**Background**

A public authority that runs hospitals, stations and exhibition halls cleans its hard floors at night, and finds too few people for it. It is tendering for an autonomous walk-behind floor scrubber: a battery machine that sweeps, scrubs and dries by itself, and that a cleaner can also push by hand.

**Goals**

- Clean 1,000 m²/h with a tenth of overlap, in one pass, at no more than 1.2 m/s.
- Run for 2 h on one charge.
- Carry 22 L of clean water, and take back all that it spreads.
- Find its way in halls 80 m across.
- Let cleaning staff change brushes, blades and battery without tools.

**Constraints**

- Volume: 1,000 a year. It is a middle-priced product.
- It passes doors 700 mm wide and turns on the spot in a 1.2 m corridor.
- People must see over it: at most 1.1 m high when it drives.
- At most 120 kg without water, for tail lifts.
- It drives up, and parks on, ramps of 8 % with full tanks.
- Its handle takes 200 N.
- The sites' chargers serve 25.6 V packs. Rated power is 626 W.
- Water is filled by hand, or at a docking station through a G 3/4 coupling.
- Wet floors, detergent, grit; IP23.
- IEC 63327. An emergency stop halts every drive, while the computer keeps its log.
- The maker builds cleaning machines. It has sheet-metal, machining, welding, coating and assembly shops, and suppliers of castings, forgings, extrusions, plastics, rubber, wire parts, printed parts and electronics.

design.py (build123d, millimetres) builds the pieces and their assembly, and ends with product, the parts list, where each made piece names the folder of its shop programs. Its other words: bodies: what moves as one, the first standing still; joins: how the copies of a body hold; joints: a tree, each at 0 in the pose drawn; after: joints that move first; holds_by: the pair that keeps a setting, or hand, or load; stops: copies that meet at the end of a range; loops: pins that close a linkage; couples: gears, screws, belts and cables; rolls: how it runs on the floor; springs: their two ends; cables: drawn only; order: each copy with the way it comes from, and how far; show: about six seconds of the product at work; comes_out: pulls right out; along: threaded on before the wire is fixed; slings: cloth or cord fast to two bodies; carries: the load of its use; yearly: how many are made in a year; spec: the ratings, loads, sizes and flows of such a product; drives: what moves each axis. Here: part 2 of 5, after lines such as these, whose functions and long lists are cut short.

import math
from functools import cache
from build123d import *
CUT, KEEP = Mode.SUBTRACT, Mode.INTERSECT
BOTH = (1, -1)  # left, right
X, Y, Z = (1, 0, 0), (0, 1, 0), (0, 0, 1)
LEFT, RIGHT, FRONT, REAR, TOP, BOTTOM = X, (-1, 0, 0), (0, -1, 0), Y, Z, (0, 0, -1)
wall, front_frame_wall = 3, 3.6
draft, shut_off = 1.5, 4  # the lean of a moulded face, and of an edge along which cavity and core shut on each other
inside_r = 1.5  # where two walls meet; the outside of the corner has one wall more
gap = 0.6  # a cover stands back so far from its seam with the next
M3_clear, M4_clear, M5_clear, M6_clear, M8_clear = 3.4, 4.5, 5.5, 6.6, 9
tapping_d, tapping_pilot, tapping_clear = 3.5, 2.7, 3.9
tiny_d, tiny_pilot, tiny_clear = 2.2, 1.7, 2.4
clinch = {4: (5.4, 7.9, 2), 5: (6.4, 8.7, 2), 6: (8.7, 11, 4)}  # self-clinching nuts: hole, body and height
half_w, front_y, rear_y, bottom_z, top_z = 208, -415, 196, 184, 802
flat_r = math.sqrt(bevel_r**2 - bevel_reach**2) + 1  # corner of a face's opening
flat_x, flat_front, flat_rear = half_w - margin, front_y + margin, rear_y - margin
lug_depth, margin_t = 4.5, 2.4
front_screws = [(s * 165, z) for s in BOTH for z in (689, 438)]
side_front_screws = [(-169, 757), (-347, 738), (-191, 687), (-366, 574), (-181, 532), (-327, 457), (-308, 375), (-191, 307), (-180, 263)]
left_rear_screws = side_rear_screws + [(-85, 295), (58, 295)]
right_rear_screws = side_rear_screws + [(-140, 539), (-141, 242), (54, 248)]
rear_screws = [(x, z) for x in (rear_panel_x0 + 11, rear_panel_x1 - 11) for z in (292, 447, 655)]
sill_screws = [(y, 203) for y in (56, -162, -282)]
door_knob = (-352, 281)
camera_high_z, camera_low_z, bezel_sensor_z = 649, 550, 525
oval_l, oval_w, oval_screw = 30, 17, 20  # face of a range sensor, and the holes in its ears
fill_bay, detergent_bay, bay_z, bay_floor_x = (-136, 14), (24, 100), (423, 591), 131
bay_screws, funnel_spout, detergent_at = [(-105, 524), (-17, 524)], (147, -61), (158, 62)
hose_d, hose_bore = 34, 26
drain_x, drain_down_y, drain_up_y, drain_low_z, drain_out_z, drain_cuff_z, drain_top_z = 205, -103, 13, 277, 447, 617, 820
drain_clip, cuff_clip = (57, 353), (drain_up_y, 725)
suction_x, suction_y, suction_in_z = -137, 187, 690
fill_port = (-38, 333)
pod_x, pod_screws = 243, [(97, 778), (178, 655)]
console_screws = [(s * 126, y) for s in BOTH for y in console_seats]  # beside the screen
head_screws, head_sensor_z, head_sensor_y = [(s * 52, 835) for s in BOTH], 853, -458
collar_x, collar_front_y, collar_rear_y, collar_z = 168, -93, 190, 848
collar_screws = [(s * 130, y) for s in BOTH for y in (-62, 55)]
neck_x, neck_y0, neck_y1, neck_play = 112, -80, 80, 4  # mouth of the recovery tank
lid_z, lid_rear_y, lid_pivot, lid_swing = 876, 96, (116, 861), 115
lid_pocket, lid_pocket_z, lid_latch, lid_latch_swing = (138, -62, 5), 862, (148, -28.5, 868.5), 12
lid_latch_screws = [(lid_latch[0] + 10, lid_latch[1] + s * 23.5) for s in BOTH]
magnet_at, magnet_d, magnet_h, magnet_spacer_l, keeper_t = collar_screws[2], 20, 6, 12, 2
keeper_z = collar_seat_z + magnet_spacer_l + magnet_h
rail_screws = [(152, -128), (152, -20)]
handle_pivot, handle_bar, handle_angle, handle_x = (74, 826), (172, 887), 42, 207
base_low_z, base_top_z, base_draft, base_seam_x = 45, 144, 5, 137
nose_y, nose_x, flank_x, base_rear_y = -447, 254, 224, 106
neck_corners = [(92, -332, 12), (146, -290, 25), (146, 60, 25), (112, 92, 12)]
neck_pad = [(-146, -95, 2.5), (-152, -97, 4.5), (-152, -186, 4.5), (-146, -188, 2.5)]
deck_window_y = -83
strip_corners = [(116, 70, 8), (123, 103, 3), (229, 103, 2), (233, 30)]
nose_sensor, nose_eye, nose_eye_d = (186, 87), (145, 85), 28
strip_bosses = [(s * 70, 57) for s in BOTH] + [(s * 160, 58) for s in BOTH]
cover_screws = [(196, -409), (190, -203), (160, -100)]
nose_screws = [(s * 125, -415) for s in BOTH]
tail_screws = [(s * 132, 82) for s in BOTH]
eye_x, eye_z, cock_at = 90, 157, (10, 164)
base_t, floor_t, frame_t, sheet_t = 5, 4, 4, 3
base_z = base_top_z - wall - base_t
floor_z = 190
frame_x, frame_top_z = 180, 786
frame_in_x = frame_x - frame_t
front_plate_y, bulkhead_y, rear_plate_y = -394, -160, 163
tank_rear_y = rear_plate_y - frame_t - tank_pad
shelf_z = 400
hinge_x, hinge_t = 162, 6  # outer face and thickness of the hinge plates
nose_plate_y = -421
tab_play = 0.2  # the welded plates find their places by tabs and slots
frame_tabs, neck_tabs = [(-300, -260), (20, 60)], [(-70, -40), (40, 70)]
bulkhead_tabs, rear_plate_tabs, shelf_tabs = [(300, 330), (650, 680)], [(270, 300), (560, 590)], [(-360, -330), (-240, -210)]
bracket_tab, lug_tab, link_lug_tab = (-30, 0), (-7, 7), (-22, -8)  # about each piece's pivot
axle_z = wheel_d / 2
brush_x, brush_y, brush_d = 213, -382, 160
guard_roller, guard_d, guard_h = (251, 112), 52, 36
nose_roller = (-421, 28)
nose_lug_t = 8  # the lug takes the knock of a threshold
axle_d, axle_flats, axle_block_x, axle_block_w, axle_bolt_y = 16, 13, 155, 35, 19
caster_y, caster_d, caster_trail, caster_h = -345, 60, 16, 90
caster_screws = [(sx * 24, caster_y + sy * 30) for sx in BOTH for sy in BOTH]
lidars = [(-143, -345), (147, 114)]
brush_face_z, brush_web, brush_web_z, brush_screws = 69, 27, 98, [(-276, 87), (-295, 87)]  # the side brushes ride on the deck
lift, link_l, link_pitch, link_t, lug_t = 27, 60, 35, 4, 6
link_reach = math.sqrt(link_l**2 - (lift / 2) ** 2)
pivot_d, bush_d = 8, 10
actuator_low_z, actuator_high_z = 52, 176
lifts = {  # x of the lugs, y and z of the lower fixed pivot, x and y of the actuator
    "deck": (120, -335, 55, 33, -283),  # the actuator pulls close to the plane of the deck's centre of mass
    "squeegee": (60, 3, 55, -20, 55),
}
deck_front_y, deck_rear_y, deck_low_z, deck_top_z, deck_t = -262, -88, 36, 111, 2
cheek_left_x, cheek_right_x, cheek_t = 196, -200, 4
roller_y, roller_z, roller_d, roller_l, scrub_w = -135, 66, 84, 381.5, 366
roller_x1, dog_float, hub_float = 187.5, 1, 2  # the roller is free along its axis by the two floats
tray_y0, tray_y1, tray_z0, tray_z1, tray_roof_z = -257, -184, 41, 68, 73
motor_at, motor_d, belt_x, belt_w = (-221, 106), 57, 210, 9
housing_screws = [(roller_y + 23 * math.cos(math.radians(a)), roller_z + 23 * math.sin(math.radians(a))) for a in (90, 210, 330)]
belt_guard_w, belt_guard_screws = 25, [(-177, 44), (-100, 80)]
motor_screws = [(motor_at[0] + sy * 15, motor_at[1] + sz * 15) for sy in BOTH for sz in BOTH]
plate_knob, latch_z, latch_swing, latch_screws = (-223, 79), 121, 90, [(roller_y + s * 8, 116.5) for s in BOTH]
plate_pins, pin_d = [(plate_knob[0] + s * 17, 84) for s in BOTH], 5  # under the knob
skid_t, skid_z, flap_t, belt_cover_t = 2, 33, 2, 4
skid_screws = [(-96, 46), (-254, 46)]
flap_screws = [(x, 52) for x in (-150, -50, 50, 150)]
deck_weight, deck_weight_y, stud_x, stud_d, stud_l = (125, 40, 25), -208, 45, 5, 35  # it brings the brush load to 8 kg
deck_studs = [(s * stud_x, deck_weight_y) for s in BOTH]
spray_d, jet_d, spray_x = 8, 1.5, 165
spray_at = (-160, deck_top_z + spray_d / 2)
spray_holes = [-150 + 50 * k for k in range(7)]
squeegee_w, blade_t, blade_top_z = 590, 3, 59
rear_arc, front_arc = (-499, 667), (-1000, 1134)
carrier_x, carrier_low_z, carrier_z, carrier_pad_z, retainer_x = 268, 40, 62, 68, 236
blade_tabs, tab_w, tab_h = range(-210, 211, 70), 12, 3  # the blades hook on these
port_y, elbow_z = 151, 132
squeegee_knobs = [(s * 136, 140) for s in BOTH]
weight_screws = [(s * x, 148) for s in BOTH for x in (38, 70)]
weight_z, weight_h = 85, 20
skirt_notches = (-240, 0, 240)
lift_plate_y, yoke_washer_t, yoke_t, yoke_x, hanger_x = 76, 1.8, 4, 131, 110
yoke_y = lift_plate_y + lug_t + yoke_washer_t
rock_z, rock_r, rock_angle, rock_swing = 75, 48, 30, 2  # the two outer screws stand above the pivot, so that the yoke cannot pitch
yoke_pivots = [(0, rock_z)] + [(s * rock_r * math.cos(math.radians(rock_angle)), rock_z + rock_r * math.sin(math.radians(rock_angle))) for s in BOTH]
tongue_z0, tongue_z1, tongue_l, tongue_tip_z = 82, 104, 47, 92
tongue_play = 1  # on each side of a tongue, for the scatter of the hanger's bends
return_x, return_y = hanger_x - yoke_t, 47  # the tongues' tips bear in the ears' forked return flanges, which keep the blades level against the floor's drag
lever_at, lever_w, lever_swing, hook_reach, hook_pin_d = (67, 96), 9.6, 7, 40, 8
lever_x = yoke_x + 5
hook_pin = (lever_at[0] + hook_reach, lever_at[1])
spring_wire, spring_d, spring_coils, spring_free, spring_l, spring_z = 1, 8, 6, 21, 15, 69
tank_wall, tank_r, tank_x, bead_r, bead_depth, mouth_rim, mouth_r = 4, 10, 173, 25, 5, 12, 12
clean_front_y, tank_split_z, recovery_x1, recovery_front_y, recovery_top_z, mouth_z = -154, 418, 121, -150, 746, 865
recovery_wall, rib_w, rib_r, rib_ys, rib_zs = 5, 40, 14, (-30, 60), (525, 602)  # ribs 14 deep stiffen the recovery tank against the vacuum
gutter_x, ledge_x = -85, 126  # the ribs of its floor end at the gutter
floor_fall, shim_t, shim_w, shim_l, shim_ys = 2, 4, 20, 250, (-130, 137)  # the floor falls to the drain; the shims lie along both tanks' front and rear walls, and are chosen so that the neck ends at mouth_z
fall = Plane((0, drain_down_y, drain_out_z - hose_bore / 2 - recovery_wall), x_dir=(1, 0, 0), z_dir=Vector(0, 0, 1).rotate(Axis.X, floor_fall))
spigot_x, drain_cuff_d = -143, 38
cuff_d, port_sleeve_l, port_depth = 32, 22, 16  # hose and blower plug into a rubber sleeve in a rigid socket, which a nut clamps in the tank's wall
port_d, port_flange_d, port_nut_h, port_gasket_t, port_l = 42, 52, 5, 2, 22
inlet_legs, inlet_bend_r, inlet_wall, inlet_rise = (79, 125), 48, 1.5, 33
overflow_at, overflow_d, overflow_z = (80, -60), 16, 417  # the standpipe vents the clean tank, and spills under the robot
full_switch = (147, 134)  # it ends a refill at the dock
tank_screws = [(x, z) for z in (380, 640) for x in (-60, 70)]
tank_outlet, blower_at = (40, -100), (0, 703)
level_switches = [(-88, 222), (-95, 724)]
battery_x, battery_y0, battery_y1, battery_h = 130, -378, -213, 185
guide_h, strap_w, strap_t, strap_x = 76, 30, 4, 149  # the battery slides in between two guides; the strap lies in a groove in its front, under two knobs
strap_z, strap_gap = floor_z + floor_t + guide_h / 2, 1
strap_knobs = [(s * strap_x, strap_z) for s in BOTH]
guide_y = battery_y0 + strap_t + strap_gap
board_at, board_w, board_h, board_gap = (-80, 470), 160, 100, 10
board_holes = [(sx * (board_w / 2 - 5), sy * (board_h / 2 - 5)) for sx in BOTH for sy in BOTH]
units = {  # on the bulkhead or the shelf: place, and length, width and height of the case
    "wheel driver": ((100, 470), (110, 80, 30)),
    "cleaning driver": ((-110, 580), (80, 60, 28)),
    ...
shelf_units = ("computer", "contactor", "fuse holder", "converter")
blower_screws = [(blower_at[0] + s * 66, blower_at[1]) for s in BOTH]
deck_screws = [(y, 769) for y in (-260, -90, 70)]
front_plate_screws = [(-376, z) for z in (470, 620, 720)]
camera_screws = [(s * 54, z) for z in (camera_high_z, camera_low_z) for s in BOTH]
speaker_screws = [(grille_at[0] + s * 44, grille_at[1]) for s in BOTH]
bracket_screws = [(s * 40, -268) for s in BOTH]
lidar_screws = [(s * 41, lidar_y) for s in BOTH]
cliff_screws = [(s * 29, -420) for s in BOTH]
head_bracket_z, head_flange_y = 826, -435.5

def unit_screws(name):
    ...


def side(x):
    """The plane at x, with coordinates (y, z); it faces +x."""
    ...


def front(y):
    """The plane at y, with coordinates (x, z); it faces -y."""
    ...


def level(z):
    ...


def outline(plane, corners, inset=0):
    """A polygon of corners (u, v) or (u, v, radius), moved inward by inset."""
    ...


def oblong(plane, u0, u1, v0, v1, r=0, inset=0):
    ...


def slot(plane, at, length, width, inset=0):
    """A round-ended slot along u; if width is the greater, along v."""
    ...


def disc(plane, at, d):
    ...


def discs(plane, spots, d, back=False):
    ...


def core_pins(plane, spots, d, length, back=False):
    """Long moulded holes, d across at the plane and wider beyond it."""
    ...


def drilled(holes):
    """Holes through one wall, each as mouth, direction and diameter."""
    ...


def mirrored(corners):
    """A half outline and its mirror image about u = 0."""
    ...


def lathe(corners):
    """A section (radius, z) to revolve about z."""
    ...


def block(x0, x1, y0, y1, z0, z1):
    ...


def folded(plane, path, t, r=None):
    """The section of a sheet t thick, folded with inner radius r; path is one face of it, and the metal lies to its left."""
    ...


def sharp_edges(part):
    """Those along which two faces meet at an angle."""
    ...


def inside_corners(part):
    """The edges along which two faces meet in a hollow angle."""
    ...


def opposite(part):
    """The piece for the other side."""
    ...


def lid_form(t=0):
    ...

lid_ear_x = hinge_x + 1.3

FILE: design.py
def lid_ears():
    """The drafted blades from which the two ears are cut."""
    return [Solid.extrude_taper(oblong(level(collar_z), s * lid_ear_x, s * (lid_ear_x + 3.5), 83, 140), (0, 0, 30), 0.7) for s in BOTH]


def lid_ear_profile():
    y, z = lid_pivot
    return Solid.extrude(outline(side(-200), [(70, collar_z + 1), (y + 12, collar_z + 1, 11), (y + 12, z + 11, 11), (70, lid_z - 4)]), (400, 0, 0))


def lid_holes():
    return [((s * (lid_ear_x + 3.5), *lid_pivot), (-s, 0, 0), 8.3) for s in BOTH]


def make_lid(holes=True):
    with BuildPart() as lid:
        add(lid_form())
        add([ear & lid_ear_profile() for ear in lid_ears()])
        add(lid_form(wall), mode=CUT)
        split(bisect_by=level(collar_z + 1))
        extrude(disc(level(keeper_z + keeper_t), magnet_at, 7), lid_z - wall - keeper_z - keeper_t, taper=-1)
        add(core_pins(level(lid_z - wall - 2), [magnet_at], 2.2, 14, back=True), mode=CUT)
        extrude(oblong(level(lid_pocket_z - 5), lid_latch[0] - 1.6, lid_latch[0] + 10, lid_latch[1] - 7, lid_latch[1] + 7, 1), 6, mode=CUT)
        extrude(discs(level(lid_pocket_z - 5), lid_latch_screws, tiny_pilot), 6, mode=CUT)
        if holes:
            add(drilled(lid_holes()), mode=CUT)
    return lid.part


# ---------------------------------------------------------------- base covers
@cache
def base_form(t=0):
    plan = [(0, nose_y, 900), (nose_x - 3, nose_y + 11, 46), (nose_x, -296, 14), (flank_x, -284, 10), (flank_x, 70, 25), (192, base_rear_y - 4, 25), (0, base_rear_y + 2, 900)]
    guard = [(125, 0), (125, 94), (214, 88, 60), (250, 75, 6), (255, 40, 30), (255, 0)]
    guard = [(x, r, *rest) if r else (x, -t) for x, r, *rest in guard]
    insert = Plane((0, nose_y + 5.5, 79), x_dir=(1, 0, 0), z_dir=(0, -1, 0.22))
    guard_flat = Plane((-flank_x, deck_window_y + 1, 0), z_dir=Vector(FRONT).rotate(Axis.Z, -shut_off))  # the end plate comes out past it
    neck, low = mirrored(neck_corners), level(base_low_z - 2)
    with BuildPart() as right_guard:
        revolve(outline(level(axle_z), [(-x, *rest) for x, *rest in guard], t), Axis((0, 0, axle_z), (1, 0, 0)))
        split(bisect_by=guard_flat.offset(-t), keep=Keep.BOTTOM)
    with BuildPart() as wheel_guards:
        revolve(outline(level(axle_z), guard, t), Axis((0, 0, axle_z), (1, 0, 0)))
        add(right_guard.part)
        split(bisect_by=low)
    with BuildPart() as bulge:  # over the belt
        extrude(outline(side(flank_x - 20), [(-290, 20), (-290, 125, 13), (-55, 135, 13), (-55, 20)], t), 33 - t, taper=14)
        fillet(bulge.edges().group_by(Axis.X)[-1], inside_r + wall - t)
        split(bisect_by=low)
    with BuildPart() as recess:  # in the nose
        extrude(outline(insert.offset(-t), mirrored([(116, 0, 12), (62, 80)]), -t), 30)
        if not t:
            fillet(recess.faces().sort_by(Axis(insert.origin, insert.z_dir))[0].edges(), inside_r)
    with BuildPart() as form:
        extrude(outline(low, mirrored(plan), t), base_top_z - base_low_z + 2 - t, taper=base_draft)
        fillet(form.edges().group_by(Axis.Z)[-1], 5 - t)
        extrude(outline(level(base_top_z - 10), neck[:-2] + neck_pad + neck[-2:], t), 110)
        fillet(inside_corners(form.part), inside_r + t)
        for swelling in (bulge, wheel_guards):
            add(swelling.part)
            fillet(inside_corners(form.part), inside_r + t)
        add(recess.part, mode=CUT)
    return form.part


def strip_opening(inset=0):
    return Solid.extrude(outline(front(-405), mirrored(strip_corners), inset), (0, -100, 0))


def base_trim(x0, x1, y0, y1, z1=floor_z - 4):
    """All that is cut from the base's skin to leave one cover."""
    with BuildPart() as trim:
        add(block(-400, 400, -600, 300, -50, 300))
        add(block(x0, x1, y0, y1, base_low_z, z1), mode=CUT)
        add(strip_opening(-gap))
        add(block(-207, 207, 20, 300, 0, 116))
        add([block(s * lever_x - 8, s * lever_x + 8, 90, 300, 0, 132) for s in BOTH])
    return trim.part


cover_bounds = {
    "left": (base_seam_x + gap / 2, 300, -500, 200),
    "right": (-300, -base_seam_x - gap / 2, -500, 200),
    "nose": (-base_seam_x + gap / 2, base_seam_x - gap / 2, -500, -200),
    "tail": (-base_seam_x + gap / 2, base_seam_x - gap / 2, 0, 200),
}


@cache
def base_skin():
    with BuildPart() as skin:
        add(base_form())
        add(base_form(wall), mode=CUT)
    return skin.part


def cover_holes(name):
    screws = {"left": cover_screws, "right": [(-x, y) for x, y in cover_screws], "nose": nose_screws, "tail": tail_screws}[name]
    return [((*at, base_top_z), (0, 0, -1), M4_clear) for at in screws]


def base_cover(name, holes):
    with BuildPart() as cover:
        add(base_skin())
        add(base_trim(*cover_bounds[name]), mode=CUT)
        if name == "right":
            extrude(outline(side(-160), [(-280, 0), (-280, 120, 4), (-156, 120), (-154, 138, 3), (-110, 138, 3), (-108, 122), (deck_window_y, 98), (deck_window_y, 0)]), -120, mode=CUT)
        if holes:
            add(drilled(cover_holes(name)), mode=CUT)
    return cover.part


def make_base_cover_left(holes=True):
    return base_cover("left", holes)


def make_base_cover_right(holes=True):
    return base_cover("right", holes)


def make_nose_cover(holes=True):
    with BuildPart() as cover:
        add(base_cover("nose", holes))
        fillet(max(inside_corners(cover.part), key=lambda edge: edge.length), inside_r)  # behind the top of the recess
    return cover.part


def make_tail_cover(holes=True):
    with BuildPart() as cover:
        add(base_cover("tail", holes))
        extrude(discs(front(base_rear_y), [(s * eye_x, eye_z) for s in BOTH] + [cock_at], 22), 25, mode=CUT)
    return cover.part


def make_sensor_strip():
    with BuildPart() as strip:
        add(base_skin())
        add(strip_opening(), mode=KEEP)
        split(bisect_by=level(base_low_z))
        add([Solid.extrude_taper(face, (0, 26, 0), 1) & base_form(1) for face in discs(front(nose_plate_y - 26), strip_bosses, 8.5, back=True)])
        add([Solid.make_cone(tapping_pilot / 2 + 0.1, tapping_pilot / 2 - 0.15, 26, front(nose_plate_y).shift_origin((x, nose_plate_y, z))) & base_form(wall) for x, z in strip_bosses], mode=CUT)
        for s in BOTH:
            extrude([slot(front(-420), (s * nose_sensor[0], nose_sensor[1]), oval_l, oval_w), disc(front(-420), (s * nose_eye[0], nose_eye[1]), nose_eye_d)], 40, mode=CUT)
    return strip.part


# ---------------------------------------------------------------- welded chassis
harness_slot, hose_slot, battery_slot = (-70, 20, -208, -166), (50, 110, -204, -176), (-171, -84, -230, -186)  # x0, x1, y0, y1 of the ways through shelf and floor
deck_slots = [(-150, -100, -228, -165), (-60, 60, -245, -175)]
exhaust_at, pod_lead, light_lead, riser_at, nose_lead, head_lead_y = (158, -237), (118, 756), (120, 715), (160, -204), (105, -285), -325
charge_lead = (-192, 230)


def pierce(plane, spots, d):
    """Through holes in a plate that lies on the plane; a hole of a whole thread size is tapped."""
    extrude(discs(plane.offset(-8), spots, d), 16, mode=CUT)


def tab_slots(plane, tabs):
    """Slots through a plate that lies on the plane; each tab is u0, u1, v0, v1."""
    extrude([oblong(plane.offset(-8), *tab, 0, -tab_play / 2) for tab in tabs], 16, mode=CUT)


def lug_slots(x, actuator_x):
    """For a lift's two link lugs and its lower actuator lug."""
    z = lifts["deck"][2] + lift / 2
    return [(u, u + lug_t, *(z + v for v in link_lug_tab)) for u in (x, -x - lug_t)] + [(actuator_x + 6, actuator_x + 6 + lug_t, *(actuator_low_z + v for v in lug_tab))]


def make_base_plate():
    plan = mirrored([(205, nose_plate_y - 1, 25), (234, -400, 25), (234, -304, 10), (208, -292, 10), (208, -88, 6), (172, -88, 8), (172, 74, 8), (146, 89, 8)])
    under = level(base_z)
    with BuildPart() as plate:
        extrude(outline(under, plan), base_t)
        windows = [oblong(under, x - 20, x + 20, y - 35 - 17 * s, y + 35 - 17 * s, 6) for s, (*_, x, y) in zip((-1, 1), lifts.values())]
        windows += [oblong(under, -30, 110, -255, -140, 12), oblong(under, -110, 110, -80, -44, 12)]
        windows += discs(under, lidar_2d_screws()[:2], 9) + discs(under, [(s * nose_lead[0], nose_lead[1]) for s in BOTH], 22)
        extrude(windows, base_t, mode=CUT)
        tab_slots(under, [(u, u + lug_t, *(y + v for v in bracket_tab)) for x, y, *_ in lifts.values() for u in (x, -x - lug_t)])
        tab_slots(under, [(*span, neck_wall_y - frame_t, neck_wall_y + 5) for span in neck_tabs])
        pierce(under, [(s * x, y) for s in BOTH for x, y in cover_screws] + nose_screws + tail_screws, 4)
        pierce(under, [(s * axle_block_x, v * axle_bolt_y) for s in BOTH for v in BOTH], M8_clear)
    return plate.part


neck_rail_x, neck_rail_y, neck_rail_l = 141, -112, 316


@cache
def make_neck_rail():
    h = floor_z - base_z - base_t
    with BuildPart() as rail:
        extrude(folded(front(neck_rail_l / 2), [(0, 0), (0, h), (-28, h)], frame_t), neck_rail_l)
    return rail.part


neck_wall_y = 88


def make_neck_wall():
    face = front(neck_wall_y)
    with BuildPart() as plate:
        extrude(oblong(face, -104, 104, base_z + base_t, floor_z), frame_t)
        extrude([oblong(face, *span, base_z + 0.5, floor_z + floor_t - 0.5) for span in neck_tabs], frame_t)
        pierce(face, [(s * eye_x, eye_z) for s in BOTH], M8_clear)
        pierce(face, [cock_at], 16.5)
    return plate.part


def lidar_2d_screws():
    return [(x, y + s * 17) for x, y in lidars for s in BOTH]


def make_floor():
    under = level(floor_z)
    with BuildPart() as plate:
        extrude(oblong(under, -frame_x, frame_x, flat_front - 1, flat_rear + 1, flat_r + 1.5), floor_t)
        extrude([oblong(under, *harness_slot, 8), disc(under, tank_outlet, 26), disc(under, exhaust_at, 30), oblong(under, *hose_slot, 8), disc(under, lidars[0], 8)], floor_t, mode=CUT)
        pierce(under, tail_screws + [(s * cover_screws[2][0], cover_screws[2][1]) for s in BOTH], 10)  # a driver reaches the cover screws
        pierce(under, lidar_2d_screws(), 3)
        pierce(under, [overflow_at], 32)
        tab_slots(under, [(*sorted((s * frame_in_x, s * (frame_x + 1))), *span) for s in BOTH for span in frame_tabs])
        tab_slots(under, [(*span, neck_wall_y - frame_t, neck_wall_y) for span in neck_tabs])
        tab_slots(under, [(x + 6, x + 6 + lug_t, *(y + v for v in lug_tab)) for *_, x, y in lifts.values()])
    return plate.part


def side_frame(screws, windows, leads):
    corners = [(-332, floor_z + floor_t), (114, floor_z + floor_t), (rear_plate_y, 226, 10), (rear_plate_y, 636, 4), (187, 640, 4), (187, 700, 10), (112, frame_top_z, 10), (-345, frame_top_z, 10), (front_plate_y + sheet_t, 748, 10), (front_plate_y + sheet_t, 238, 10)]
    face = side(0)
    windows = windows + [(-345, -205, 482, 590), (-290, -208, 212, 350), (-110, 30, 622, 700), (-300, -215, 676, 712)]
    with BuildPart() as plate:
        extrude(outline(face, corners), frame_t)
        extrude([oblong(face, *span, floor_z, floor_z + floor_t) for span in frame_tabs], frame_t)
        extrude([oblong(face, *w, 10) for w in windows] + discs(face, leads, 16), frame_t, mode=CUT)
        tab_slots(face, [(bulkhead_y, bulkhead_y + sheet_t, *span) for span in bulkhead_tabs] + [(*span, shelf_z, shelf_z + sheet_t) for span in shelf_tabs])
        tab_slots(face, [(rear_plate_y - frame_t, rear_plate_y + 1, *span) for span in rear_plate_tabs])
        pierce(face, side_front_screws + screws + sill_screws + pod_screws + speaker_screws, 4)
        pierce(face, [door_knob], clinch[6][0])
        pierce(face, deck_screws + front_plate_screws, M5_clear)
    return plate.part


def make_side_frame_left():
    return side_frame(left_rear_screws, [(fill_bay[0] - 8, detergent_bay[1] + 8, bay_z[0] - 8, bay_z[1] + 8), (-130, 100, 320, 392)], [pod_lead])


def make_side_frame_right():
    return side_frame(right_rear_screws + [cuff_clip], [(drain_down_y - 25, drain_down_y + 25, drain_out_z - 25, drain_out_z + 25), (-60, 30, 300, 590)], [pod_lead, charge_lead])


def make_bulkhead():
    face = front(bulkhead_y + sheet_t)
    with BuildPart() as plate:
        extrude(oblong(face, -frame_in_x, frame_in_x, floor_z + floor_t, 756), sheet_t)
        extrude([oblong(face, -frame_x, frame_x, *span) for span in bulkhead_tabs], sheet_t)
        extrude([disc(face, blower_at, port_d + 4), oblong(face, 124, 168, 650, 730, 8), *discs(face, level_switches, 24)], sheet_t, mode=CUT)
        pierce(face, [at for name in units if name not in shelf_units for at in unit_screws(name)], 3)
        pierce(face, blower_screws, clinch[5][0])
        pierce(face, [(board_at[0] + u, board_at[1] + v) for u, v in board_holes], 3)
    return plate.part


def make_rear_plate():
    face, notch = front(rear_plate_y), port_flange_d / 2 + 3
    with BuildPart() as plate:
        extrude(oblong(face, -frame_in_x, frame_in_x, 226, 728), frame_t)
        extrude([oblong(face, -frame_x, frame_x, *span) for span in rear_plate_tabs], frame_t)
        extrude(oblong(face, suction_x - notch, suction_x + notch, suction_in_z - notch, 780, notch), frame_t, mode=CUT)
        extrude([disc(face, fill_port, 42), oblong(face, -55, 100, 420, 610, 15), oblong(face, 10, 100, 255, 350, 15)], frame_t, mode=CUT)
        extrude([slot(face, at, M6_clear, M6_clear + 2 * (4 if at[1] > tank_split_z else 2)) for at in tank_screws], frame_t, mode=CUT)  # the tanks' heights vary by 1 %
        pierce(face, rear_screws, 4)
    return plate.part


def make_shelf():
    under = level(shelf_z)
    with BuildPart() as plate:
        extrude(oblong(under, -frame_in_x, frame_in_x, -385, bulkhead_y), sheet_t)
        extrude([oblong(under, -frame_x, frame_x, *span) for span in shelf_tabs], sheet_t)
        extrude([oblong(under, *harness_slot, 8), disc(under, exhaust_at, 30), oblong(under, *battery_slot, 8), disc(under, riser_at, 22)], sheet_t, mode=CUT)
        pierce(under, [at for name in shelf_units for at in unit_screws(name)], 3)
    return plate.part


def make_nose_plate():
    face = front(nose_plate_y + sheet_t)
    with BuildPart() as plate:
        extrude(outline(face, mirrored([(170, base_z), (170, 49, 4), (30, 49, 4), (30, 62, 4)])), sheet_t)
        extrude([oblong(face, s * 95, s * 161, 70, 104, 8) for s in BOTH], sheet_t, mode=CUT)
        pierce(face, strip_bosses, tapping_clear)
    return plate.part


def make_nose_roller_lug():
    y, z = nose_roller
    face = side(-guard_h / 2 - 0.5 - nose_lug_t)
    with BuildPart() as lug:
        extrude(outline(face, [(y + sheet_t, base_z), (y + 35, base_z), (y + 28, z + 17, 10), (y + 12, z - 11, 10), (y - 11, z - 11, 10), (y - 11, z + 12, 8), (y + sheet_t, z + 20, 4)]), nose_lug_t)
        pierce(face, [nose_roller], 6)
    return lug.part


def make_caster_bracket():
    with BuildPart() as bracket:
        extrude(folded(front(caster_y + 42), [(-46, base_z), (-46, caster_h), (46, caster_h), (46, base_z)], frame_t), 84)
        pierce(level(caster_h), caster_screws, clinch[6][0])
    return bracket.part


@cache
def make_link_bracket():
    """About its lower pivot."""
    top = base_z - lifts["deck"][2]
    with BuildPart() as bracket:
        extrude(outline(side(0), [(-11, -11, 10), (11, -11, 10), (11, top), (-40, top), (-40, top - 6, 6)]), lug_t)
        extrude(oblong(side(0), *bracket_tab, top, top + base_t - 0.5), lug_t)
        pierce(side(0), [(0, 0), (0, link_pitch)], 6)
    return bracket.part


@cache
def make_actuator_lug(reach, tab):
    """About its pin; the foot that is welded lies at y = reach."""
    with BuildPart() as lug:
        extrude(outline(side(0), [(-9, -9, 8), (reach, -13), (reach, 13), (-9, 9, 8)]), lug_t)
        extrude(oblong(side(0), reach, reach + tab, *lug_tab), lug_t)
        pierce(side(0), [(0, 0)], 6)
    return lug.part


def make_upper_actuator_lug():
    return make_actuator_lug(floor_z - actuator_high_z, floor_t - 0.5)


def make_lower_actuator_lug():
    return make_actuator_lug(deck_front_y - lifts["deck"][4], deck_t)


@cache
def make_link_lug():
    """About its lower pivot; it is welded on at the back."""
    reach = deck_front_y - lifts["deck"][1] - link_reach
    with BuildPart() as lug:
        extrude(outline(side(0), [(-10, -10, 9), (reach, -28), (reach, link_pitch + 10, 4), (-10, link_pitch + 10, 9)]), lug_t)
        extrude(oblong(side(0), reach, reach + deck_t, *link_lug_tab), lug_t)
        pierce(side(0), [(0, 0), (0, link_pitch)], 6)
    return lug.part


@cache
def make_link():
    with BuildPart() as link:
        extrude(slot(Plane.XY, (link_l / 2, 0), link_l + 20, 20), link_t)
        pierce(Plane.XY, [(0, 0), (link_l, 0)], bush_d)
    return link.part

@cache
def make_axle_block():
    """About the axle, which lies with its flats in the slot."""
    grip = axle_flats / 2 - 0.3
    with BuildPart() as part:
        with Locations((0, 0, -grip)):
            Box(axle_block_w, 60, base_z - axle_z + grip, align=(Align.CENTER, Align.CENTER, Align.MIN))
        Box(axle_block_w, axle_d + 0.2, axle_flats, mode=CUT)
        extrude(discs(level(-grip), [(0, s * axle_bolt_y) for s in BOTH], M8_clear), 80, mode=CUT)
    return part.part


axle_cap_t = 8


@cache
def make_axle_cap():
    with BuildPart() as cap:
        extrude(oblong(Plane.XY, -axle_block_w / 2, axle_block_w / 2, -32, 32, 4), axle_cap_t)
        pierce(Plane.XY, [(0, s * axle_bolt_y) for s in BOTH], M8_clear)
    return cap.part


gearmotor_screws = [(0, s * 15.5) for s in BOTH]


@cache
def make_brush_lug():
    """It is welded over the front corner of the tray's hood."""
    y, z = deck_front_y, tray_roof_z
    with BuildPart() as lug:
        extrude(outline(side(0), [(y - 8, 45, 3), (y, 45), (y, z), (y + 9, z), (y + 9, brush_web_z, 4), (y - 42, brush_web_z, 4), (y - 42, z + 3, 4), (y - 8, z + 3, 3)]), lug_t)
        pierce(side(0), brush_screws, 5)
    return lug.part


@cache
def make_brush_bracket_left():
    """About the brush's axis."""
    low, tail = brush_face_z - sheet_t, deck_front_y - 4 - brush_y
    with BuildPart() as bracket:
        extrude(folded(front(tail), [(-brush_web, brush_web_z), (-brush_web, low), (19, low)], sheet_t), tail + 23)
        extrude(oblong(level(low - 1), 17 - brush_web, 40, 23, tail + 20, 6), sheet_t + 2, mode=CUT)
        pierce(level(low), [(0, 0)], 13)
        pierce(level(low), gearmotor_screws, M3_clear)
        pierce(side(-brush_web), [(y - brush_y, z) for y, z in brush_screws], M5_clear)
    return bracket.part


def make_brush_bracket_right():
    return opposite(make_brush_bracket_left())


# ---------------------------------------------------------------- screwed frame pieces
def make_front_plate():
    face = front(front_plate_y)
    with BuildPart() as plate:
        extrude(folded(level(420), [(-frame_in_x, -366), (-frame_in_x, front_plate_y), (frame_in_x, front_plate_y), (frame_in_x, -366)], sheet_t), 328)
        windows = [slot(face.offset(-5), (0, z), 93, 28) for z in (camera_high_z, camera_low_z)] + [slot(face.offset(-5), (0, bezel_sensor_z - 2), 30, 14)]
        windows += [oblong(face.offset(-5), s * 80, s * 145, 460, 670, 10) for s in BOTH] + [disc(face.offset(-5), light_lead, 16)]
        extrude(windows, 10, mode=CUT)
        pierce(face, front_screws, clinch[4][0])
        pierce(face, camera_screws, 3)
        for s in BOTH:
            pierce(side(s * frame_in_x), front_plate_screws, clinch[5][0])
            pierce(side(s * frame_in_x), side_front_screws[3:4], 8)  # relief for a panel screw's tip
    return plate.part


def make_top_deck():
    top = level(frame_top_z - 5)
    with BuildPart() as deck:
        extrude(folded(front(135), [(frame_in_x, 760), (frame_in_x, frame_top_z), (-frame_in_x, frame_top_z), (-frame_in_x, 760)], sheet_t), 425)
        extrude([oblong(top, -neck_x, neck_x, neck_y0, neck_y1, 22, -neck_play), *[oblong(top, *way, 8) for way in deck_slots], disc(top, (0, 120), 14)], 10, mode=CUT)
        extrude([outline(side(x), [(92, 750), (140, 750), (140, 800), (92, 800)]) for x in (frame_in_x - 12, -frame_in_x)], 12, mode=CUT)
        pierce(level(frame_top_z), console_screws + collar_screws, M4_clear)
        pierce(level(frame_top_z), [(s * x, y) for s in BOTH for x, y in rail_screws], clinch[4][0])
        pierce(level(frame_top_z), bracket_screws, clinch[5][0])
        for s in BOTH:
            pierce(side(s * frame_in_x), deck_screws, clinch[5][0])
    return deck.part


@cache
def make_hinge_plate():
    y, z = lid_pivot
    corners = [(40, frame_top_z), (124, frame_top_z), (y + 10, z + 9, 9), (y - 10, z + 9, 9), (y - 10, collar_z - 5, 2), (52, collar_z - 5, 10)]
    with BuildPart() as plate:
        extrude(outline(side(0), corners), hinge_t)
        pierce(side(0), [lid_pivot], 6)
        pierce(side(0), [handle_pivot], 16.2)
    return plate.part


def make_head_bracket():
    z = head_bracket_z - sheet_t
    path = [(head_flange_y, 841), (head_flange_y, z), (-291, z), (-291, frame_top_z), (-256, frame_top_z)]
    with BuildPart() as bracket:
        extrude(folded(side(-59), path, sheet_t), 118)
        add(block(-34, 34, -450, head_flange_y + 7, z - 1, 850), mode=CUT)
        pierce(front(head_flange_y), head_screws, clinch[4][0])
        pierce(level(z), lidar_screws, 3)
        pierce(level(z), cliff_screws, 3)
        pierce(level(z), [(0, head_lead_y)], 22)
        pierce(level(frame_top_z), bracket_screws, M5_clear)
    return bracket.part


def make_battery_strap():
    face = front(battery_y0 + strap_t)
    with BuildPart() as strap:
        extrude(slot(face, (0, strap_z), 2 * strap_x + strap_w, strap_w), strap_t)
        pierce(face, strap_knobs, M6_clear)
    return strap.part


@cache
def make_battery_guide():
    """The left one, about its half height; turned over it is the right one. Its rear flange stops the battery."""
    x = battery_x + 1
    with BuildPart() as guide:
        extrude(folded(level(-guide_h / 2), [(x - 24, battery_y1), (x, battery_y1), (x, guide_y), (strap_x + 15, guide_y)], sheet_t), guide_h)
        pierce(front(guide_y), [(strap_x, 0)], clinch[6][0])
    return guide.part


clip_t = 1.5


@cache
def make_hose_clip(step):
    """About its screw; the finger reaches over the hose along +x."""
    with BuildPart() as clip:
        extrude(folded(front(13), [(-12, 0), (15, 0), (15, step), (54, step)], clip_t), 26)
        pierce(Plane.XY, [(0, 0)], tapping_clear)
    return clip.part


def make_drain_clip():
    return make_hose_clip(drain_x + hose_d / 2 - half_w - margin_t - 1 + wall)


def make_suction_clip():
    return make_hose_clip(suction_y + hose_d / 2 - rear_y)


# ---------------------------------------------------------------- brush deck
deck_w = cheek_left_x - cheek_right_x
hood_front_y = -184


def make_roller_hood():
    path = [(deck_rear_y, 46), (deck_rear_y, 92), (-107, deck_top_z), (hood_front_y, deck_top_z), (hood_front_y, tray_roof_z)]
    with BuildPart() as hood:
        extrude(folded(side(cheek_right_x), path, deck_t), deck_w)
        pierce(level(deck_top_z), [(x, spray_at[0]) for x in spray_holes], 3.2)
        pierce(front(deck_rear_y), flap_screws, M4_clear)
    return hood.part


def make_tray_hood():
    x, *_, actuator_x, _ = lifts["deck"]
    with BuildPart() as hood:
        extrude(folded(side(cheek_right_x), [(hood_front_y + deck_t, tray_roof_z), (deck_front_y, tray_roof_z), (deck_front_y, deck_low_z + 2)], deck_t), deck_w)
        tab_slots(front(deck_front_y), lug_slots(x, actuator_x))
        pierce(level(tray_roof_z), deck_studs, stud_d)
    return hood.part


def make_deck_weight():
    with BuildPart() as weight:
        Box(*deck_weight)
        with GridLocations(2 * stud_x, 1, 2, 1):
            Hole(M5_clear / 2)
    return weight.part


def deck_outline(plane, top):
    return outline(plane, [(deck_front_y, deck_low_z, 3), (deck_rear_y + 2, deck_low_z, 3), (deck_rear_y + 2, 88, 6), *top])


def make_drive_cheek():
    face = side(cheek_left_x)
    with BuildPart() as cheek:
        extrude(deck_outline(face, [(-106, deck_top_z + 3, 6), (-180, deck_top_z + 3, 10), (-200, 133, 10), (-245, 133, 14), (deck_front_y, 110, 10)]), cheek_t)
        pierce(face, [(roller_y, roller_z)], 24)
        pierce(face, housing_screws, M4_clear)
        pierce(face, belt_guard_screws, 4)
        extrude([slot(face, at, M4_clear + 3, M4_clear) for at in motor_screws] + [slot(face, motor_at, 28, 25)], cheek_t, mode=CUT)  # slots tension the belt
        extrude(oblong(face, -241, -200, tray_z1 - 4, tray_z1 + 0.4, 1), cheek_t, mode=CUT)
    return cheek.part


belt_guard_x, belt_guard_y, belt_guard_z = cheek_left_x + cheek_t, (deck_front_y + 6, deck_rear_y - 2), 110


def make_belt_guard():
    y0, y1 = belt_guard_y
    with BuildPart() as guard:
        extrude(folded(side(belt_guard_x), [(y0, belt_guard_z), (y0, skid_z + 1), (y1, skid_z + 1), (y1, belt_guard_z)], deck_t), belt_guard_w)
    return guard.part


def make_belt_cover():
    """Its ramped lower edge is the skid of the drive side."""
    face, (y0, y1) = side(belt_guard_x + belt_guard_w), belt_guard_y
    with BuildPart() as cover:
        extrude(outline(face, [(y0, belt_guard_z, 4), (y0 - 20, skid_z + 14, 4), (y0, skid_z, 20), (y1 - 3, skid_z, 6), (y1 + 6, skid_z + 9, 4), (y1, belt_guard_z, 4)]), belt_cover_t)
        pierce(face, belt_guard_screws, M4_clear)
    return cover.part


latch_top_z = latch_z + 1


def make_service_cheek():
    face = side(cheek_right_x - cheek_t)
    with BuildPart() as cheek:
        extrude(deck_outline(face, [(-106, deck_top_z + 2, 6), (-116, latch_top_z, 3), (-154, latch_top_z, 3), (-160, deck_top_z, 3), (deck_front_y, deck_top_z, 5)]), cheek_t)
        extrude([slot(face, (roller_y, roller_z - 20), roller_d + 2, roller_d + 42), oblong(face, tray_y0 - 0.4, tray_y1 + 0.4, tray_z0 - 0.3, tray_z1 + 0.4, 1)], cheek_t, mode=CUT)
        pierce(face, [plate_knob], clinch[6][0])
        pierce(face, latch_screws, M4_clear)
        pierce(face, plate_pins, pin_d)
    return cheek.part


end_plate_x = cheek_right_x - 2 * cheek_t


def make_end_plate():
    face = side(end_plate_x)
    with BuildPart() as plate:
        extrude(deck_outline(face, [(-113, deck_top_z, 6), (deck_front_y, deck_top_z, 3)]), cheek_t)
        pierce(face, [plate_knob], M6_clear)
        pierce(face, [(roller_y, roller_z)], M6_clear)
        pierce(face, skid_screws, 4)
        pierce(face, plate_pins, pin_d + 0.1)
    return plate.part


@cache
def make_skid():
    """About its screw; the chamfered corner rides up a sill."""
    sole = skid_z - skid_screws[0][1]
    with BuildPart() as skid:
        extrude(outline(Plane.XY, [(-10, sole + 7, 2), (-1, sole, 4), (17, sole, 2), (-4, 16, 2), (-10, 16, 2)]), skid_t)
        pierce(Plane.XY, [(0, 0)], M4_clear)
    return skid.part


def make_spray_bar():
    with BuildPart() as bar:
        extrude(disc(side(-spray_x), (0, 0), spray_d), 2 * spray_x)
        extrude(disc(side(-spray_x), (0, 0), spray_d - 2), 2 * spray_x, mode=CUT)
        extrude(discs(level(-5), [(x, 0) for x in spray_holes], jet_d), 5, mode=CUT)
    return bar.part


def make_flap():
    with BuildPart() as flap:
        extrude(oblong(Plane.XY, -190, 190, lift + 1 - flap_screws[0][1], 9, 2), flap_t)
        pierce(Plane.XY, [(x, 0) for x, _ in flap_screws], M4_clear)
    return flap.part


def make_flap_strip():
    with BuildPart() as strip:
        extrude(oblong(Plane.XY, -190, 190, -8, 8, 2), deck_t)
        pierce(Plane.XY, [(x, 0) for x, _ in flap_screws], M4_clear)
    return strip.part


bearing_d, bearing_bore, bearing_w = 28, 12, 8  # 6001
seal_bore, seal_w, housing_seal_d = 16, 4, 24  # a lip seal keeps the wash water from each bearing seat


def make_bearing_housing():
    """Along z from the face that lies on the cheek."""
    seat, mouth, r = 2 * bearing_w, 2 * bearing_w + seal_w + 1, housing_seal_d / 2
    with BuildPart() as housing:
        revolve(lathe([(bearing_d / 2 + 0.5, 0), (27.5, 0), (27.5, 7), (18, 7), (18, mouth - 0.5), (17.5, mouth), (r + 0.5, mouth), (r, mouth - 0.5), (r, seat), (bearing_d / 2, seat), (bearing_d / 2, 0.5)]), Axis.Z)
        with PolarLocations(23, 3, 90):
            Cylinder(2, 20, mode=CUT)
    return housing.part


spindle_x, dog_pin_at, flat_l, flat_depth = 224, 63, 9, 0.5


def make_spindle():
    """Along z from its outer end; the cross pin is the roller's dog."""
    shoulder = spindle_x - cheek_left_x + 2 * bearing_w
    with BuildPart() as spindle:
        revolve(lathe([(0, 0), (5.5, 0), (6, 0.5), (6, shoulder), (8, shoulder), (8, dog_pin_at + 7), (6.5, dog_pin_at + 8.5), (0, dog_pin_at + 8.5)]), Axis.Z)
        extrude(disc(side(-10), (0, dog_pin_at), 5), 20, mode=CUT)
        add(block(-6, 6, bearing_bore / 2 - flat_depth, 8, 0, flat_l), mode=CUT)  # for the pulley's set screw
    return spindle.part


def make_idler_hub():
    seat, depth = bearing_d / 2 - 0.04, 4 + hub_float + bearing_w
    with BuildPart() as hub:
        revolve(lathe([(bearing_d / 2 + 0.5, 0), (24, 0), (24, 4), (17.9, 4), (17.9, 23), (16.9, 24), (12, 24), (12, depth), (seat, depth), (seat, 0.5)]), Axis.Z)
    return hub.part


def make_idler_pin():
    with BuildPart() as pin:
        revolve(lathe([(3, 0), (8, 0), (8, 10), (6, 10), (6, 19.5), (5.5, 20), (3, 20)]), Axis.Z)
    return pin.part


tray_x0, tray_x1 = cheek_right_x - cheek_t + 0.3, cheek_left_x - 0.5


@cache
def tray_form(t=0):
    with BuildPart() as form:
        extrude(-oblong(level(tray_z1 + t), tray_x0, tray_x1, tray_y0, tray_y1, 4, t), tray_z1 - tray_z0, taper=1)
    return form.part


def tray_mouth():
    """The side that faces the roller is low, so that debris flies in."""
    return Solid.extrude(outline(front(tray_y1 - 5), [(-186, tray_z0 + 8, 5), (186, tray_z0 + 8, 5), (190, 80), (-190, 80)]), (0, 60, 0))


tray_grip = [((tray_x0, (tray_y0 + tray_y1) / 2, 55), (1, 0, 0), 20)]  # a finger draws the tray out


def make_debris_tray(holes=True):
    with BuildPart() as tray:
        add(tray_form())
        extrude(-oblong(level(tray_z1), tray_x1 - 2, cheek_left_x + cheek_t, -240.5, -200.5), 3.5)
        add(tray_form(2), mode=CUT)
        add(tray_mouth(), mode=CUT)
        extrude(discs(level(tray_z0), [(-175 + 25 * k, y) for k in range(15) for y in (-235, -205)], 3), 3, mode=CUT)
        if holes:
            add(drilled(tray_grip), mode=CUT)
    return tray.part


# ---------------------------------------------------------------- squeegee
def arc_y(arc, x, more=0):
    return arc[0] + math.sqrt((arc[1] + more) ** 2 - x * x)


def crescent(z, half, grow=0):
    """The room between the two blades, grown to the front and the rear."""
    ahead, astern = ([Vector(x, arc_y(arc, x, more), z) for x in (-half, 0, half)] for arc, more in ((front_arc, -grow), (rear_arc, grow)))
    return Face(Wire([Edge.make_three_point_arc(*ahead), Edge.make_line(ahead[2], astern[2]), Edge.make_three_point_arc(*astern[::-1]), Edge.make_line(astern[0], ahead[0])]))


@cache
def carrier_form(t=0):
    profile = mirrored([(carrier_x + 20, 20), (carrier_x + 20, carrier_pad_z), (retainer_x + 2, carrier_pad_z, 6), (retainer_x - 6, carrier_z, 3), (94, carrier_z, 3), (86, carrier_pad_z, 6)])
    with BuildPart() as form:
        extrude(crescent(carrier_low_z - t, carrier_x + 5 + t, blade_t + wall + 0.1 - t), 40, taper=0.7)
        extrude(outline(front(200), profile, t), 150, mode=KEEP)
    return form.part


guard_axes = [(s * guard_roller[0], guard_roller[1]) for s in BOTH]
insert_d, insert_l = 7, 8  # heat-set insert M6


def carrier_notches():
    """In the rear skirt; a finger reaches the blade through them."""
    notch = lambda x: outline(front(arc_y(rear_arc, x) + 20), [(x + u, *rest) for u, *rest in mirrored([(11, carrier_low_z - 1), (9, carrier_low_z + 6, 1)])])
    return [Solid.extrude(notch(x), (0, -24, 0)) for x in skirt_notches]


def carrier_length():
    """The room between the carrier's open ends, which lean."""
    lean = 30 * math.tan(math.radians(shut_off))
    return Solid.extrude(outline(front(200), mirrored([(carrier_x + lean, carrier_pad_z - 40), (carrier_x - lean, carrier_pad_z + 20)])), (0, -150, 0))


def make_squeegee_carrier():
    with BuildPart() as carrier:
        add(carrier_form())
        add(carrier_form(wall), mode=CUT)
        add(carrier_length(), mode=KEEP)
        fillet(inside_corners(carrier.part), inside_r)
        add(carrier_notches(), mode=CUT)
        extrude(discs(level(carrier_pad_z - 2), weight_screws + guard_axes, 13, back=True), insert_l - 1.5, taper=draft)
        extrude(discs(level(50), weight_screws + guard_axes, insert_d), 30, mode=CUT)
        extrude(discs(level(50), squeegee_knobs, M6_clear) + [disc(level(50), (0, port_y), 31)], 30, mode=CUT)
    return carrier.part


retainer_low_z = 38


@cache
def retainer_form(t=0):
    with BuildPart() as form:
        extrude(crescent(retainer_low_z - t, retainer_x - t, 0.15 - t), blade_top_z - retainer_low_z, taper=0.7)
        fillet(form.edges() - form.edges().group_by(Axis.Z)[0], inside_r)
        extrude(disc(level(blade_top_z - 5), (0, port_y), 30 - 2 * t), 51 + t, taper=0.6)
    return form.part


def tab_planes(arc, radius):
    """A plane that touches the arc at each tab, with its origin on z = 0; it faces the rear."""
    ways = [Vector(x, arc_y(arc, x) - arc[0]).normalized() for x in blade_tabs]
    return [Plane(way * radius, x_dir=(-way.Y, way.X, 0), z_dir=way) for way in ways]


def make_blade_retainer():
    with BuildPart() as retainer:
        add(retainer_form())
        for arc, start in ((rear_arc, -1), (front_arc, -2.7)):
            with Locations((0, arc[0])):
                add([Solid.extrude(oblong(plane, -tab_w / 2, tab_w / 2, retainer_low_z, retainer_low_z + tab_h), plane.z_dir * 3.7) for plane in tab_planes(arc, arc[1] + start)])
        add(retainer_form(2.5), mode=CUT)
        extrude(discs(level(blade_top_z - 2), squeegee_knobs, 13, back=True), insert_l, taper=draft)
        extrude(discs(level(40), squeegee_knobs, insert_d), 30, mode=CUT)
    return retainer.part


def blade(arc, inner, half):
    """About the centre of its arc."""
    sweep = math.degrees(math.asin(half / (inner + blade_t)))
    with BuildPart() as strip:
        revolve(oblong(Plane.XZ.rotated((0, 0, 90 - sweep)), inner, inner + blade_t, 0, blade_top_z - inside_r - lift), Axis.Z, 2 * sweep)
        extrude([oblong(plane, -tab_w / 2, tab_w / 2, retainer_low_z - lift, retainer_low_z - lift + tab_h, 0, -0.3) for plane in tab_planes(arc, inner - 1)], blade_t + 2, mode=CUT)
    return strip.part


def make_rear_blade():
    return blade(rear_arc, rear_arc[1], squeegee_w / 2)


def make_front_blade():
    inner = front_arc[1] - blade_t
    with BuildPart() as strip:
        add(blade(front_arc, inner, squeegee_w / 2 - 2))
        for k in range(-4, 5):  # openings that let the water in
            extrude(outline(Plane.XZ.rotated((0, 0, 3 * k)).offset(-inner - 8), [(-4, -1), (4, -1), (1.5, 7), (-1.5, 7)]), 16, mode=CUT)
    return strip.part


def make_lift_plate():
    x, *_, actuator_x, _ = lifts["squeegee"]
    face = front(lift_plate_y + lug_t)
    with BuildPart() as plate:
        extrude(oblong(face, -x - 16, x + 16, 39, 114, 4), lug_t)
        tab_slots(face, lug_slots(x, actuator_x))
        pierce(face, yoke_pivots, 6)
    return plate.part


def lever_drop(u, v):
    """The height of a point of a lever that is pressed right down."""
    return lever_at[1] + v * math.cos(math.radians(lever_swing)) - u * math.sin(math.radians(lever_swing))


def make_squeegee_yoke():
    """The ears carry the levers and the tongues' tips; under each a prong seats the spring and stops the lever both ways."""
    back, ear_z = yoke_y + yoke_t, 84
    arc_slots = [slot(front(back), (s * rock_r, rock_z), pivot_d + 0.3, pivot_d + 0.1 + 2 * rock_r * math.sin(math.radians(rock_swing))) for s in BOTH]
    face, prong_z = front(back), lever_drop(back - lever_at[0], spring_z + spring_l - 3 - lever_at[1])
    ways = [(x - tongue_play, x + yoke_t + tongue_play) for x in (hanger_x - yoke_t, -hanger_x)]
    with BuildPart() as yoke:
        extrude(folded(level(ear_z), [(return_x, return_y), (yoke_x, return_y), (yoke_x, back), (-yoke_x, back), (-yoke_x, return_y), (-return_x, return_y)], yoke_t), 112 - ear_z)
        extrude(outline(face, mirrored([(70, 50, 6), (lever_x + 7, spring_z - 14, 3), (lever_x + 7, spring_z), (yoke_x - 12, spring_z), (yoke_x - 12, ear_z)])), yoke_t)
        extrude([oblong(face, s * lever_x - 2, s * lever_x + 2, spring_z, prong_z) for s in BOTH], yoke_t)
        extrude([oblong(face, *way, tongue_z0 - tab_play / 2, tongue_z1 + tab_play / 2) for way in ways], yoke_t, mode=CUT)
        extrude([oblong(front(return_y + yoke_t), *way, tongue_tip_z, tongue_z1 + 0.5) for way in ways], yoke_t, mode=CUT)
        extrude([one.rotate(Axis((0, 0, rock_z), Y), -s * rock_angle) for s, one in zip(BOTH, arc_slots)], yoke_t, mode=CUT)
        pierce(face, yoke_pivots[:1], pivot_d + 0.1)
        for s in BOTH:
            pierce(side(s * yoke_x), [lever_at], 6)
    return yoke.part


def make_squeegee_hanger():
    x, z, y = hanger_x, carrier_pad_z, yoke_y + yoke_t
    tip = y - tongue_l
    tongue = [(y, tongue_z0), (y, tongue_z1), (tip + 5, tongue_z1), (tip, tongue_z1 - 3), (tip, tongue_tip_z + 3), (tip + 5, tongue_tip_z), (y - 30, tongue_tip_z), (y - 10, tongue_z0)]
    with BuildPart() as hanger:
        extrude(folded(front(170), [(-x, 111), (-x, z), (x, z), (x, 111)], yoke_t), 170 - y)
        extrude([outline(level(60), [(s * 86, 175), (s * 86, 126, 6), (s * 94, 119, 6), (s * 140, 119), (s * 140, 175)]) for s in BOTH], 60, dir=(0, 0, 1), mode=CUT)
        extrude(oblong(level(60), -12, 12, y - 10, y + 8, 4), 20, mode=CUT)  # round the head of the yoke's pivot
        extrude([outline(side(u), tongue) for u in (x - yoke_t, -x)], yoke_t)
        pierce(level(z), weight_screws, M6_clear)
        pierce(level(z), [(0, port_y)], 31)
        for s in BOTH:
            pierce(side(s * x), [hook_pin], hook_pin_d)
    return hanger.part


lever_web, lever_rim = 4.2, 3


@cache
def make_lever():
    """About its pivot. The jaw hooks the hanger's pin in line with the pivot; the ramp lets the pin in, and a press on the paddle lets it out."""
    middle, r = side(0), hook_pin_d / 2
    hook, seat, prong = hook_reach + r + 0.1, spring_z + spring_l - lever_at[1], yoke_y - lever_at[0]
    jaw = [(28, -r - 0.2, 2), (hook, -r - 0.2), (hook, 0.5), (hook + 1, 0.5), (hook + 9, -5), (hook + 9, -7), (hook + 2, seat, 3)]
    foot = [(prong + 4, seat), (prong + 4, seat - 3), (prong, seat - 3), (prong, seat), (11, seat, 1), (11, -28), (prong, -28), (prong, -34), (6, -34, 3), (-7, -4)]
    back = [(-5, 6), (22, 30, 8), (38, 30, 10), (56, 23)]
    with BuildPart() as lever:
        extrude(outline(middle, back + [(56, 19), (36, 17, 6), (28, 10, 4)] + jaw + foot), lever_web / 2, taper=1)
        extrude([disc(middle, (0, 0), 16.4), folded(middle, [c[:2] for c in back[::-1]], lever_rim, 5), oblong(middle, 11.5, 26, seat, seat + lever_rim, 1)], lever_w / 2, taper=1)
        extrude(folded(middle, [(80, 17), (71, 25), (51, 25)], lever_rim + 0.6, 8), 17, taper=0.7)
        add(core_pins(middle, [(0, 0)], pivot_d + 0.2, lever_w), mode=CUT)
        mirror(about=middle)
    return lever.part


@cache
def make_lever_spring():
    return make_ring(spring_d - 2 * spring_wire, spring_d, spring_l)


weight_x0, weight_l, weight_w, weight_slant = 24, 72, 50, 7


@cache
def make_weight():
    with BuildPart() as weight:
        extrude(outline(Plane.XY, [(0, -weight_w / 2), (weight_l + weight_slant, -weight_w / 2), (weight_l - weight_slant, weight_w / 2), (0, weight_w / 2)]), weight_h / 2, both=True)
        extrude(discs(level(-weight_h), [(x - weight_x0, 0) for x, _ in weight_screws[:2]], M6_clear), 2 * weight_h, mode=CUT)
    return weight.part


@cache
def make_roller_sleeve():
    with BuildPart() as sleeve:
        revolve(lathe([(3.2, 0), (5.65, 0), (5.95, 0.3), (5.95, guard_h + 0.7), (5.65, guard_h + 1), (3.2, guard_h + 1)]), Axis.Z)
    return sleeve.part


# ---------------------------------------------------------------- tanks
@cache
def clean_tank_form(t=0):
    """The recovery tank stands on its sloping top."""
    z0, ramp = floor_z + floor_t, [(ledge_x, tank_split_z, 8), (200, tank_split_z), (200, tank_split_z + 30), (ledge_x - 52, tank_split_z + 30)]
    with BuildPart() as form:
        add(block(-tank_x + t, tank_x - t, clean_front_y + t, tank_rear_y - t, z0 + t, 500))
        split(bisect_by=fall.offset(-shim_t - t), keep=Keep.BOTTOM)
        extrude(outline(front(200), ramp, -t), 400, mode=CUT)
        fillet(sharp_edges(form.part), tank_r - t)
        beads = [(y, z) for y in (-20, 60) for z in (z0 + bead_depth - bead_r, fall.from_local_coords((0, y - drain_down_y)).Z - shim_t - bead_depth + bead_r)]
        extrude(discs(side(-200), beads, 2 * (bead_r + t)), 400, mode=CUT)
        extrude([disc(level(150), (s * (tank_x - bead_depth + bead_r), y), 2 * (bead_r + t)) for s in BOTH for y in (-110, 20, 100)], 300, mode=CUT)
    return form.part


def tank_holes(upper):
    """Mouth, direction and diameter of each drilled opening. The recovery tank's jig locates on its neck, so that its shrinkage moves none of them."""
    y, z0 = tank_rear_y, floor_z + floor_t
    holes = [((x, y, z), (0, -1, 0), 10) for x, z in tank_screws if (z > tank_split_z) == upper]
    x, z = level_switches[upper]
    if upper:
        ahead = [((x, recovery_front_y, z), (0, 1, 0), 16), ((blower_at[0], recovery_front_y, blower_at[1]), (0, 1, 0), port_d + 1)]
        return holes + ahead + [((suction_x, y, suction_in_z), (0, -1, 0), port_d + 1), ((1 - tank_x, drain_down_y, drain_out_z), (1, 0, 0), cuff_d - 2 * recovery_wall)]
    upright = [((*funnel_spout, tank_split_z), (0, 0, -1), hose_bore), ((*full_switch, tank_split_z), (0, 0, -1), 16), ((*tank_outlet, z0), (0, 0, 1), 16), ((*overflow_at, z0), (0, 0, 1), overflow_d)]
    return holes + upright + [((x, clean_front_y, z), (0, 1, 0), 16), ((fill_port[0], y, fill_port[1]), (0, -1, 0), 32)]


def make_clean_tank():
    with BuildPart() as tank:
        add(clean_tank_form())
        add(clean_tank_form(tank_wall), mode=CUT)
        add(drilled(tank_holes(False)), mode=CUT)
    return tank.part


@cache
def tank_rib(t):
    """The groove of a rib, in a wall that faces +z; it runs along +x from its round end."""
    half = [(0, -rib_w / 2, rib_r), (rib_w / 2, 0, 8), (rib_w / 2 + 5, 0), (rib_w / 2 + 5, 20)]
    with BuildPart() as rib:
        extrude(outline(side(0), mirrored(half), -t), 350)
        revolve((outline(side(0), mirrored(half), -t) & oblong(side(0), 0, 50, -50, 50)).face(), Axis.Z, 180)
    return rib.part


@cache
def recovery_tank_form(t=0):
    """The neck and the drain spigot, which stands in a niche, are moulded shut, and are cut open afterwards."""
    ribs = [Plane((x, y, recovery_top_z - 30), x_dir=BOTTOM, z_dir=way) for x, way in ((-tank_x, RIGHT), (recovery_x1, LEFT)) for y in rib_ys]
    ribs += [Plane((-200, y, z), x_dir=LEFT, z_dir=way) for y, way in ((recovery_front_y, FRONT), (tank_rear_y, REAR)) for z in rib_zs]
    ribs += [Plane(fall.from_local_coords((gutter_x + rib_w / 2 + 5, (y - drain_down_y) / fall.y_dir.Y)), x_dir=LEFT, z_dir=-fall.z_dir) for y in rib_ys]
    with BuildPart() as niche:
        add(block(-250, spigot_x + t, -250, drain_down_y + 33 + t, 350, drain_out_z + 35 + t))
        fillet(niche.edges(), 6 + t)
    with BuildPart() as form:
        add(block(-tank_x + t, recovery_x1 - t, recovery_front_y + t, tank_rear_y - t, 400, recovery_top_z - t))
        split(bisect_by=fall.offset(t))
        add(niche.part, mode=CUT)
        fillet(sharp_edges(form.part), tank_r - t)
        extrude(oblong(level(recovery_top_z - 8), -neck_x, neck_x, neck_y0, neck_y1, 22, t), mouth_z - recovery_top_z + 8 - t)
        fillet(form.edges().group_by(Axis.Z)[-1], 6 - t)
        fillet([edge for edge in sharp_edges(form.part) if edge.is_interior], 1 + t)
        extrude(-disc(side(spigot_x + 14), (drain_down_y, drain_out_z), cuff_d - 2 * t), spigot_x + 13 + tank_x - t)
        for plane in ribs:
            add(tank_rib(t).moved(plane.location), mode=CUT)
    return form.part


mouth_at = fall.to_local_coords(Vector(0, (neck_y0 + neck_y1) / 2, mouth_z))


def make_recovery_tank():
    """About its falling floor, on which it stands while the mouth is cut."""
    half = (neck_y1 - neck_y0) / 2
    with BuildPart() as tank:
        with Locations(fall.location.inverse()):
            add(recovery_tank_form())
            add(recovery_tank_form(recovery_wall), mode=CUT)
            add(drilled(tank_holes(True)), mode=CUT)
        extrude(oblong(level(mouth_at.Z - 10), -neck_x, neck_x, mouth_at.Y - half, mouth_at.Y + half, mouth_r + mouth_rim, mouth_rim), 15, mode=CUT)
    return tank.part


def make_inlet_pipe():
    """It leads the dirty water up into the tank's neck, so that none runs back down the hose."""
    with BuildPart() as pipe:
        with BuildLine() as path:
            FilletPolyline((0, 0), (0, inlet_legs[0]), inlet_legs[::-1], radius=inlet_bend_r)
        sweep(disc(front(0), (0, 0), cuff_d), path.line)
        sweep(disc(front(0), (0, 0), cuff_d - 2 * inlet_wall), path.line, mode=CUT)
    return pipe.part


gasket_t = 12  # soft closed-cell EPDM; latch and magnet squeeze it by a third, with 100 N, before the blower starts


def make_lid_gasket():
    with BuildPart() as gasket:
        extrude(oblong(Plane.XY, -neck_x, neck_x, neck_y0, neck_y1, 22, 5), gasket_t)
        extrude(oblong(Plane.XY, -neck_x, neck_x, neck_y0, neck_y1, 22, 13), gasket_t, mode=CUT)
    return gasket.part


seal_t, seal_z = 6, 832


def make_console_seal():
    """Squeezed between console and collar, it leads water off to the top rails"""
    with BuildPart() as seal:
        extrude(oblong(Plane.XY, 22 - collar_x, collar_x - 22, -8, 8, 1), seal_t)
    return seal.part


@cache
def funnel_form(t=0):
    y0, y1, z = fill_bay[0] + 4, fill_bay[1] - 4, bay_z[0] + 3
    with BuildPart() as form:
        extrude(outline(side(120), [(y0 + 4, z, 48), (y1 - 4, z, 48), (y1, 580), (y0, 580)], t), 140)
        extrude(outline(front(50), [(bay_floor_x, 400), (204, 400), (250, 585), (bay_floor_x, 585)], t), 250, mode=KEEP)
        fillet(form.faces().filter_by(lambda f: f.normal_at().X > 0.9)[0].edges().filter_by(lambda e: e.bounding_box().min.Z < 560), 8 - t)
        extrude(-disc(level(z + 5), funnel_spout, 23.4 - 2 * t), 21 + t, taper=2)
    return form.part


def funnel_trim():
    with BuildPart() as trim:
        extrude(outline(front(60), [(100, 542), (150, 542, 20), (225, 510, 20), (300, 510), (300, 700), (100, 700)]), 260)
        extrude(outline(side(215), [(funnel_spout[1] + v, *rest) for v, *rest in mirrored([(24, 530), (14, 484, 12)])]), 80)
    return trim.part


def funnel_holes():
    return [((bay_floor_x, y, z), (1, 0, 0), tapping_clear) for y, z in bay_screws]

def make_fill_funnel(holes=True):
    with BuildPart() as funnel:
        add(funnel_form())
        add(funnel_form(2.5), mode=CUT)
        add(funnel_trim(), mode=CUT)
        if holes:
            add(drilled(funnel_holes()), mode=CUT)
    return funnel.part


bottle_h, bottle_top, bottle_neck_d, bottle_wall = 112, 138, 28, 1.8
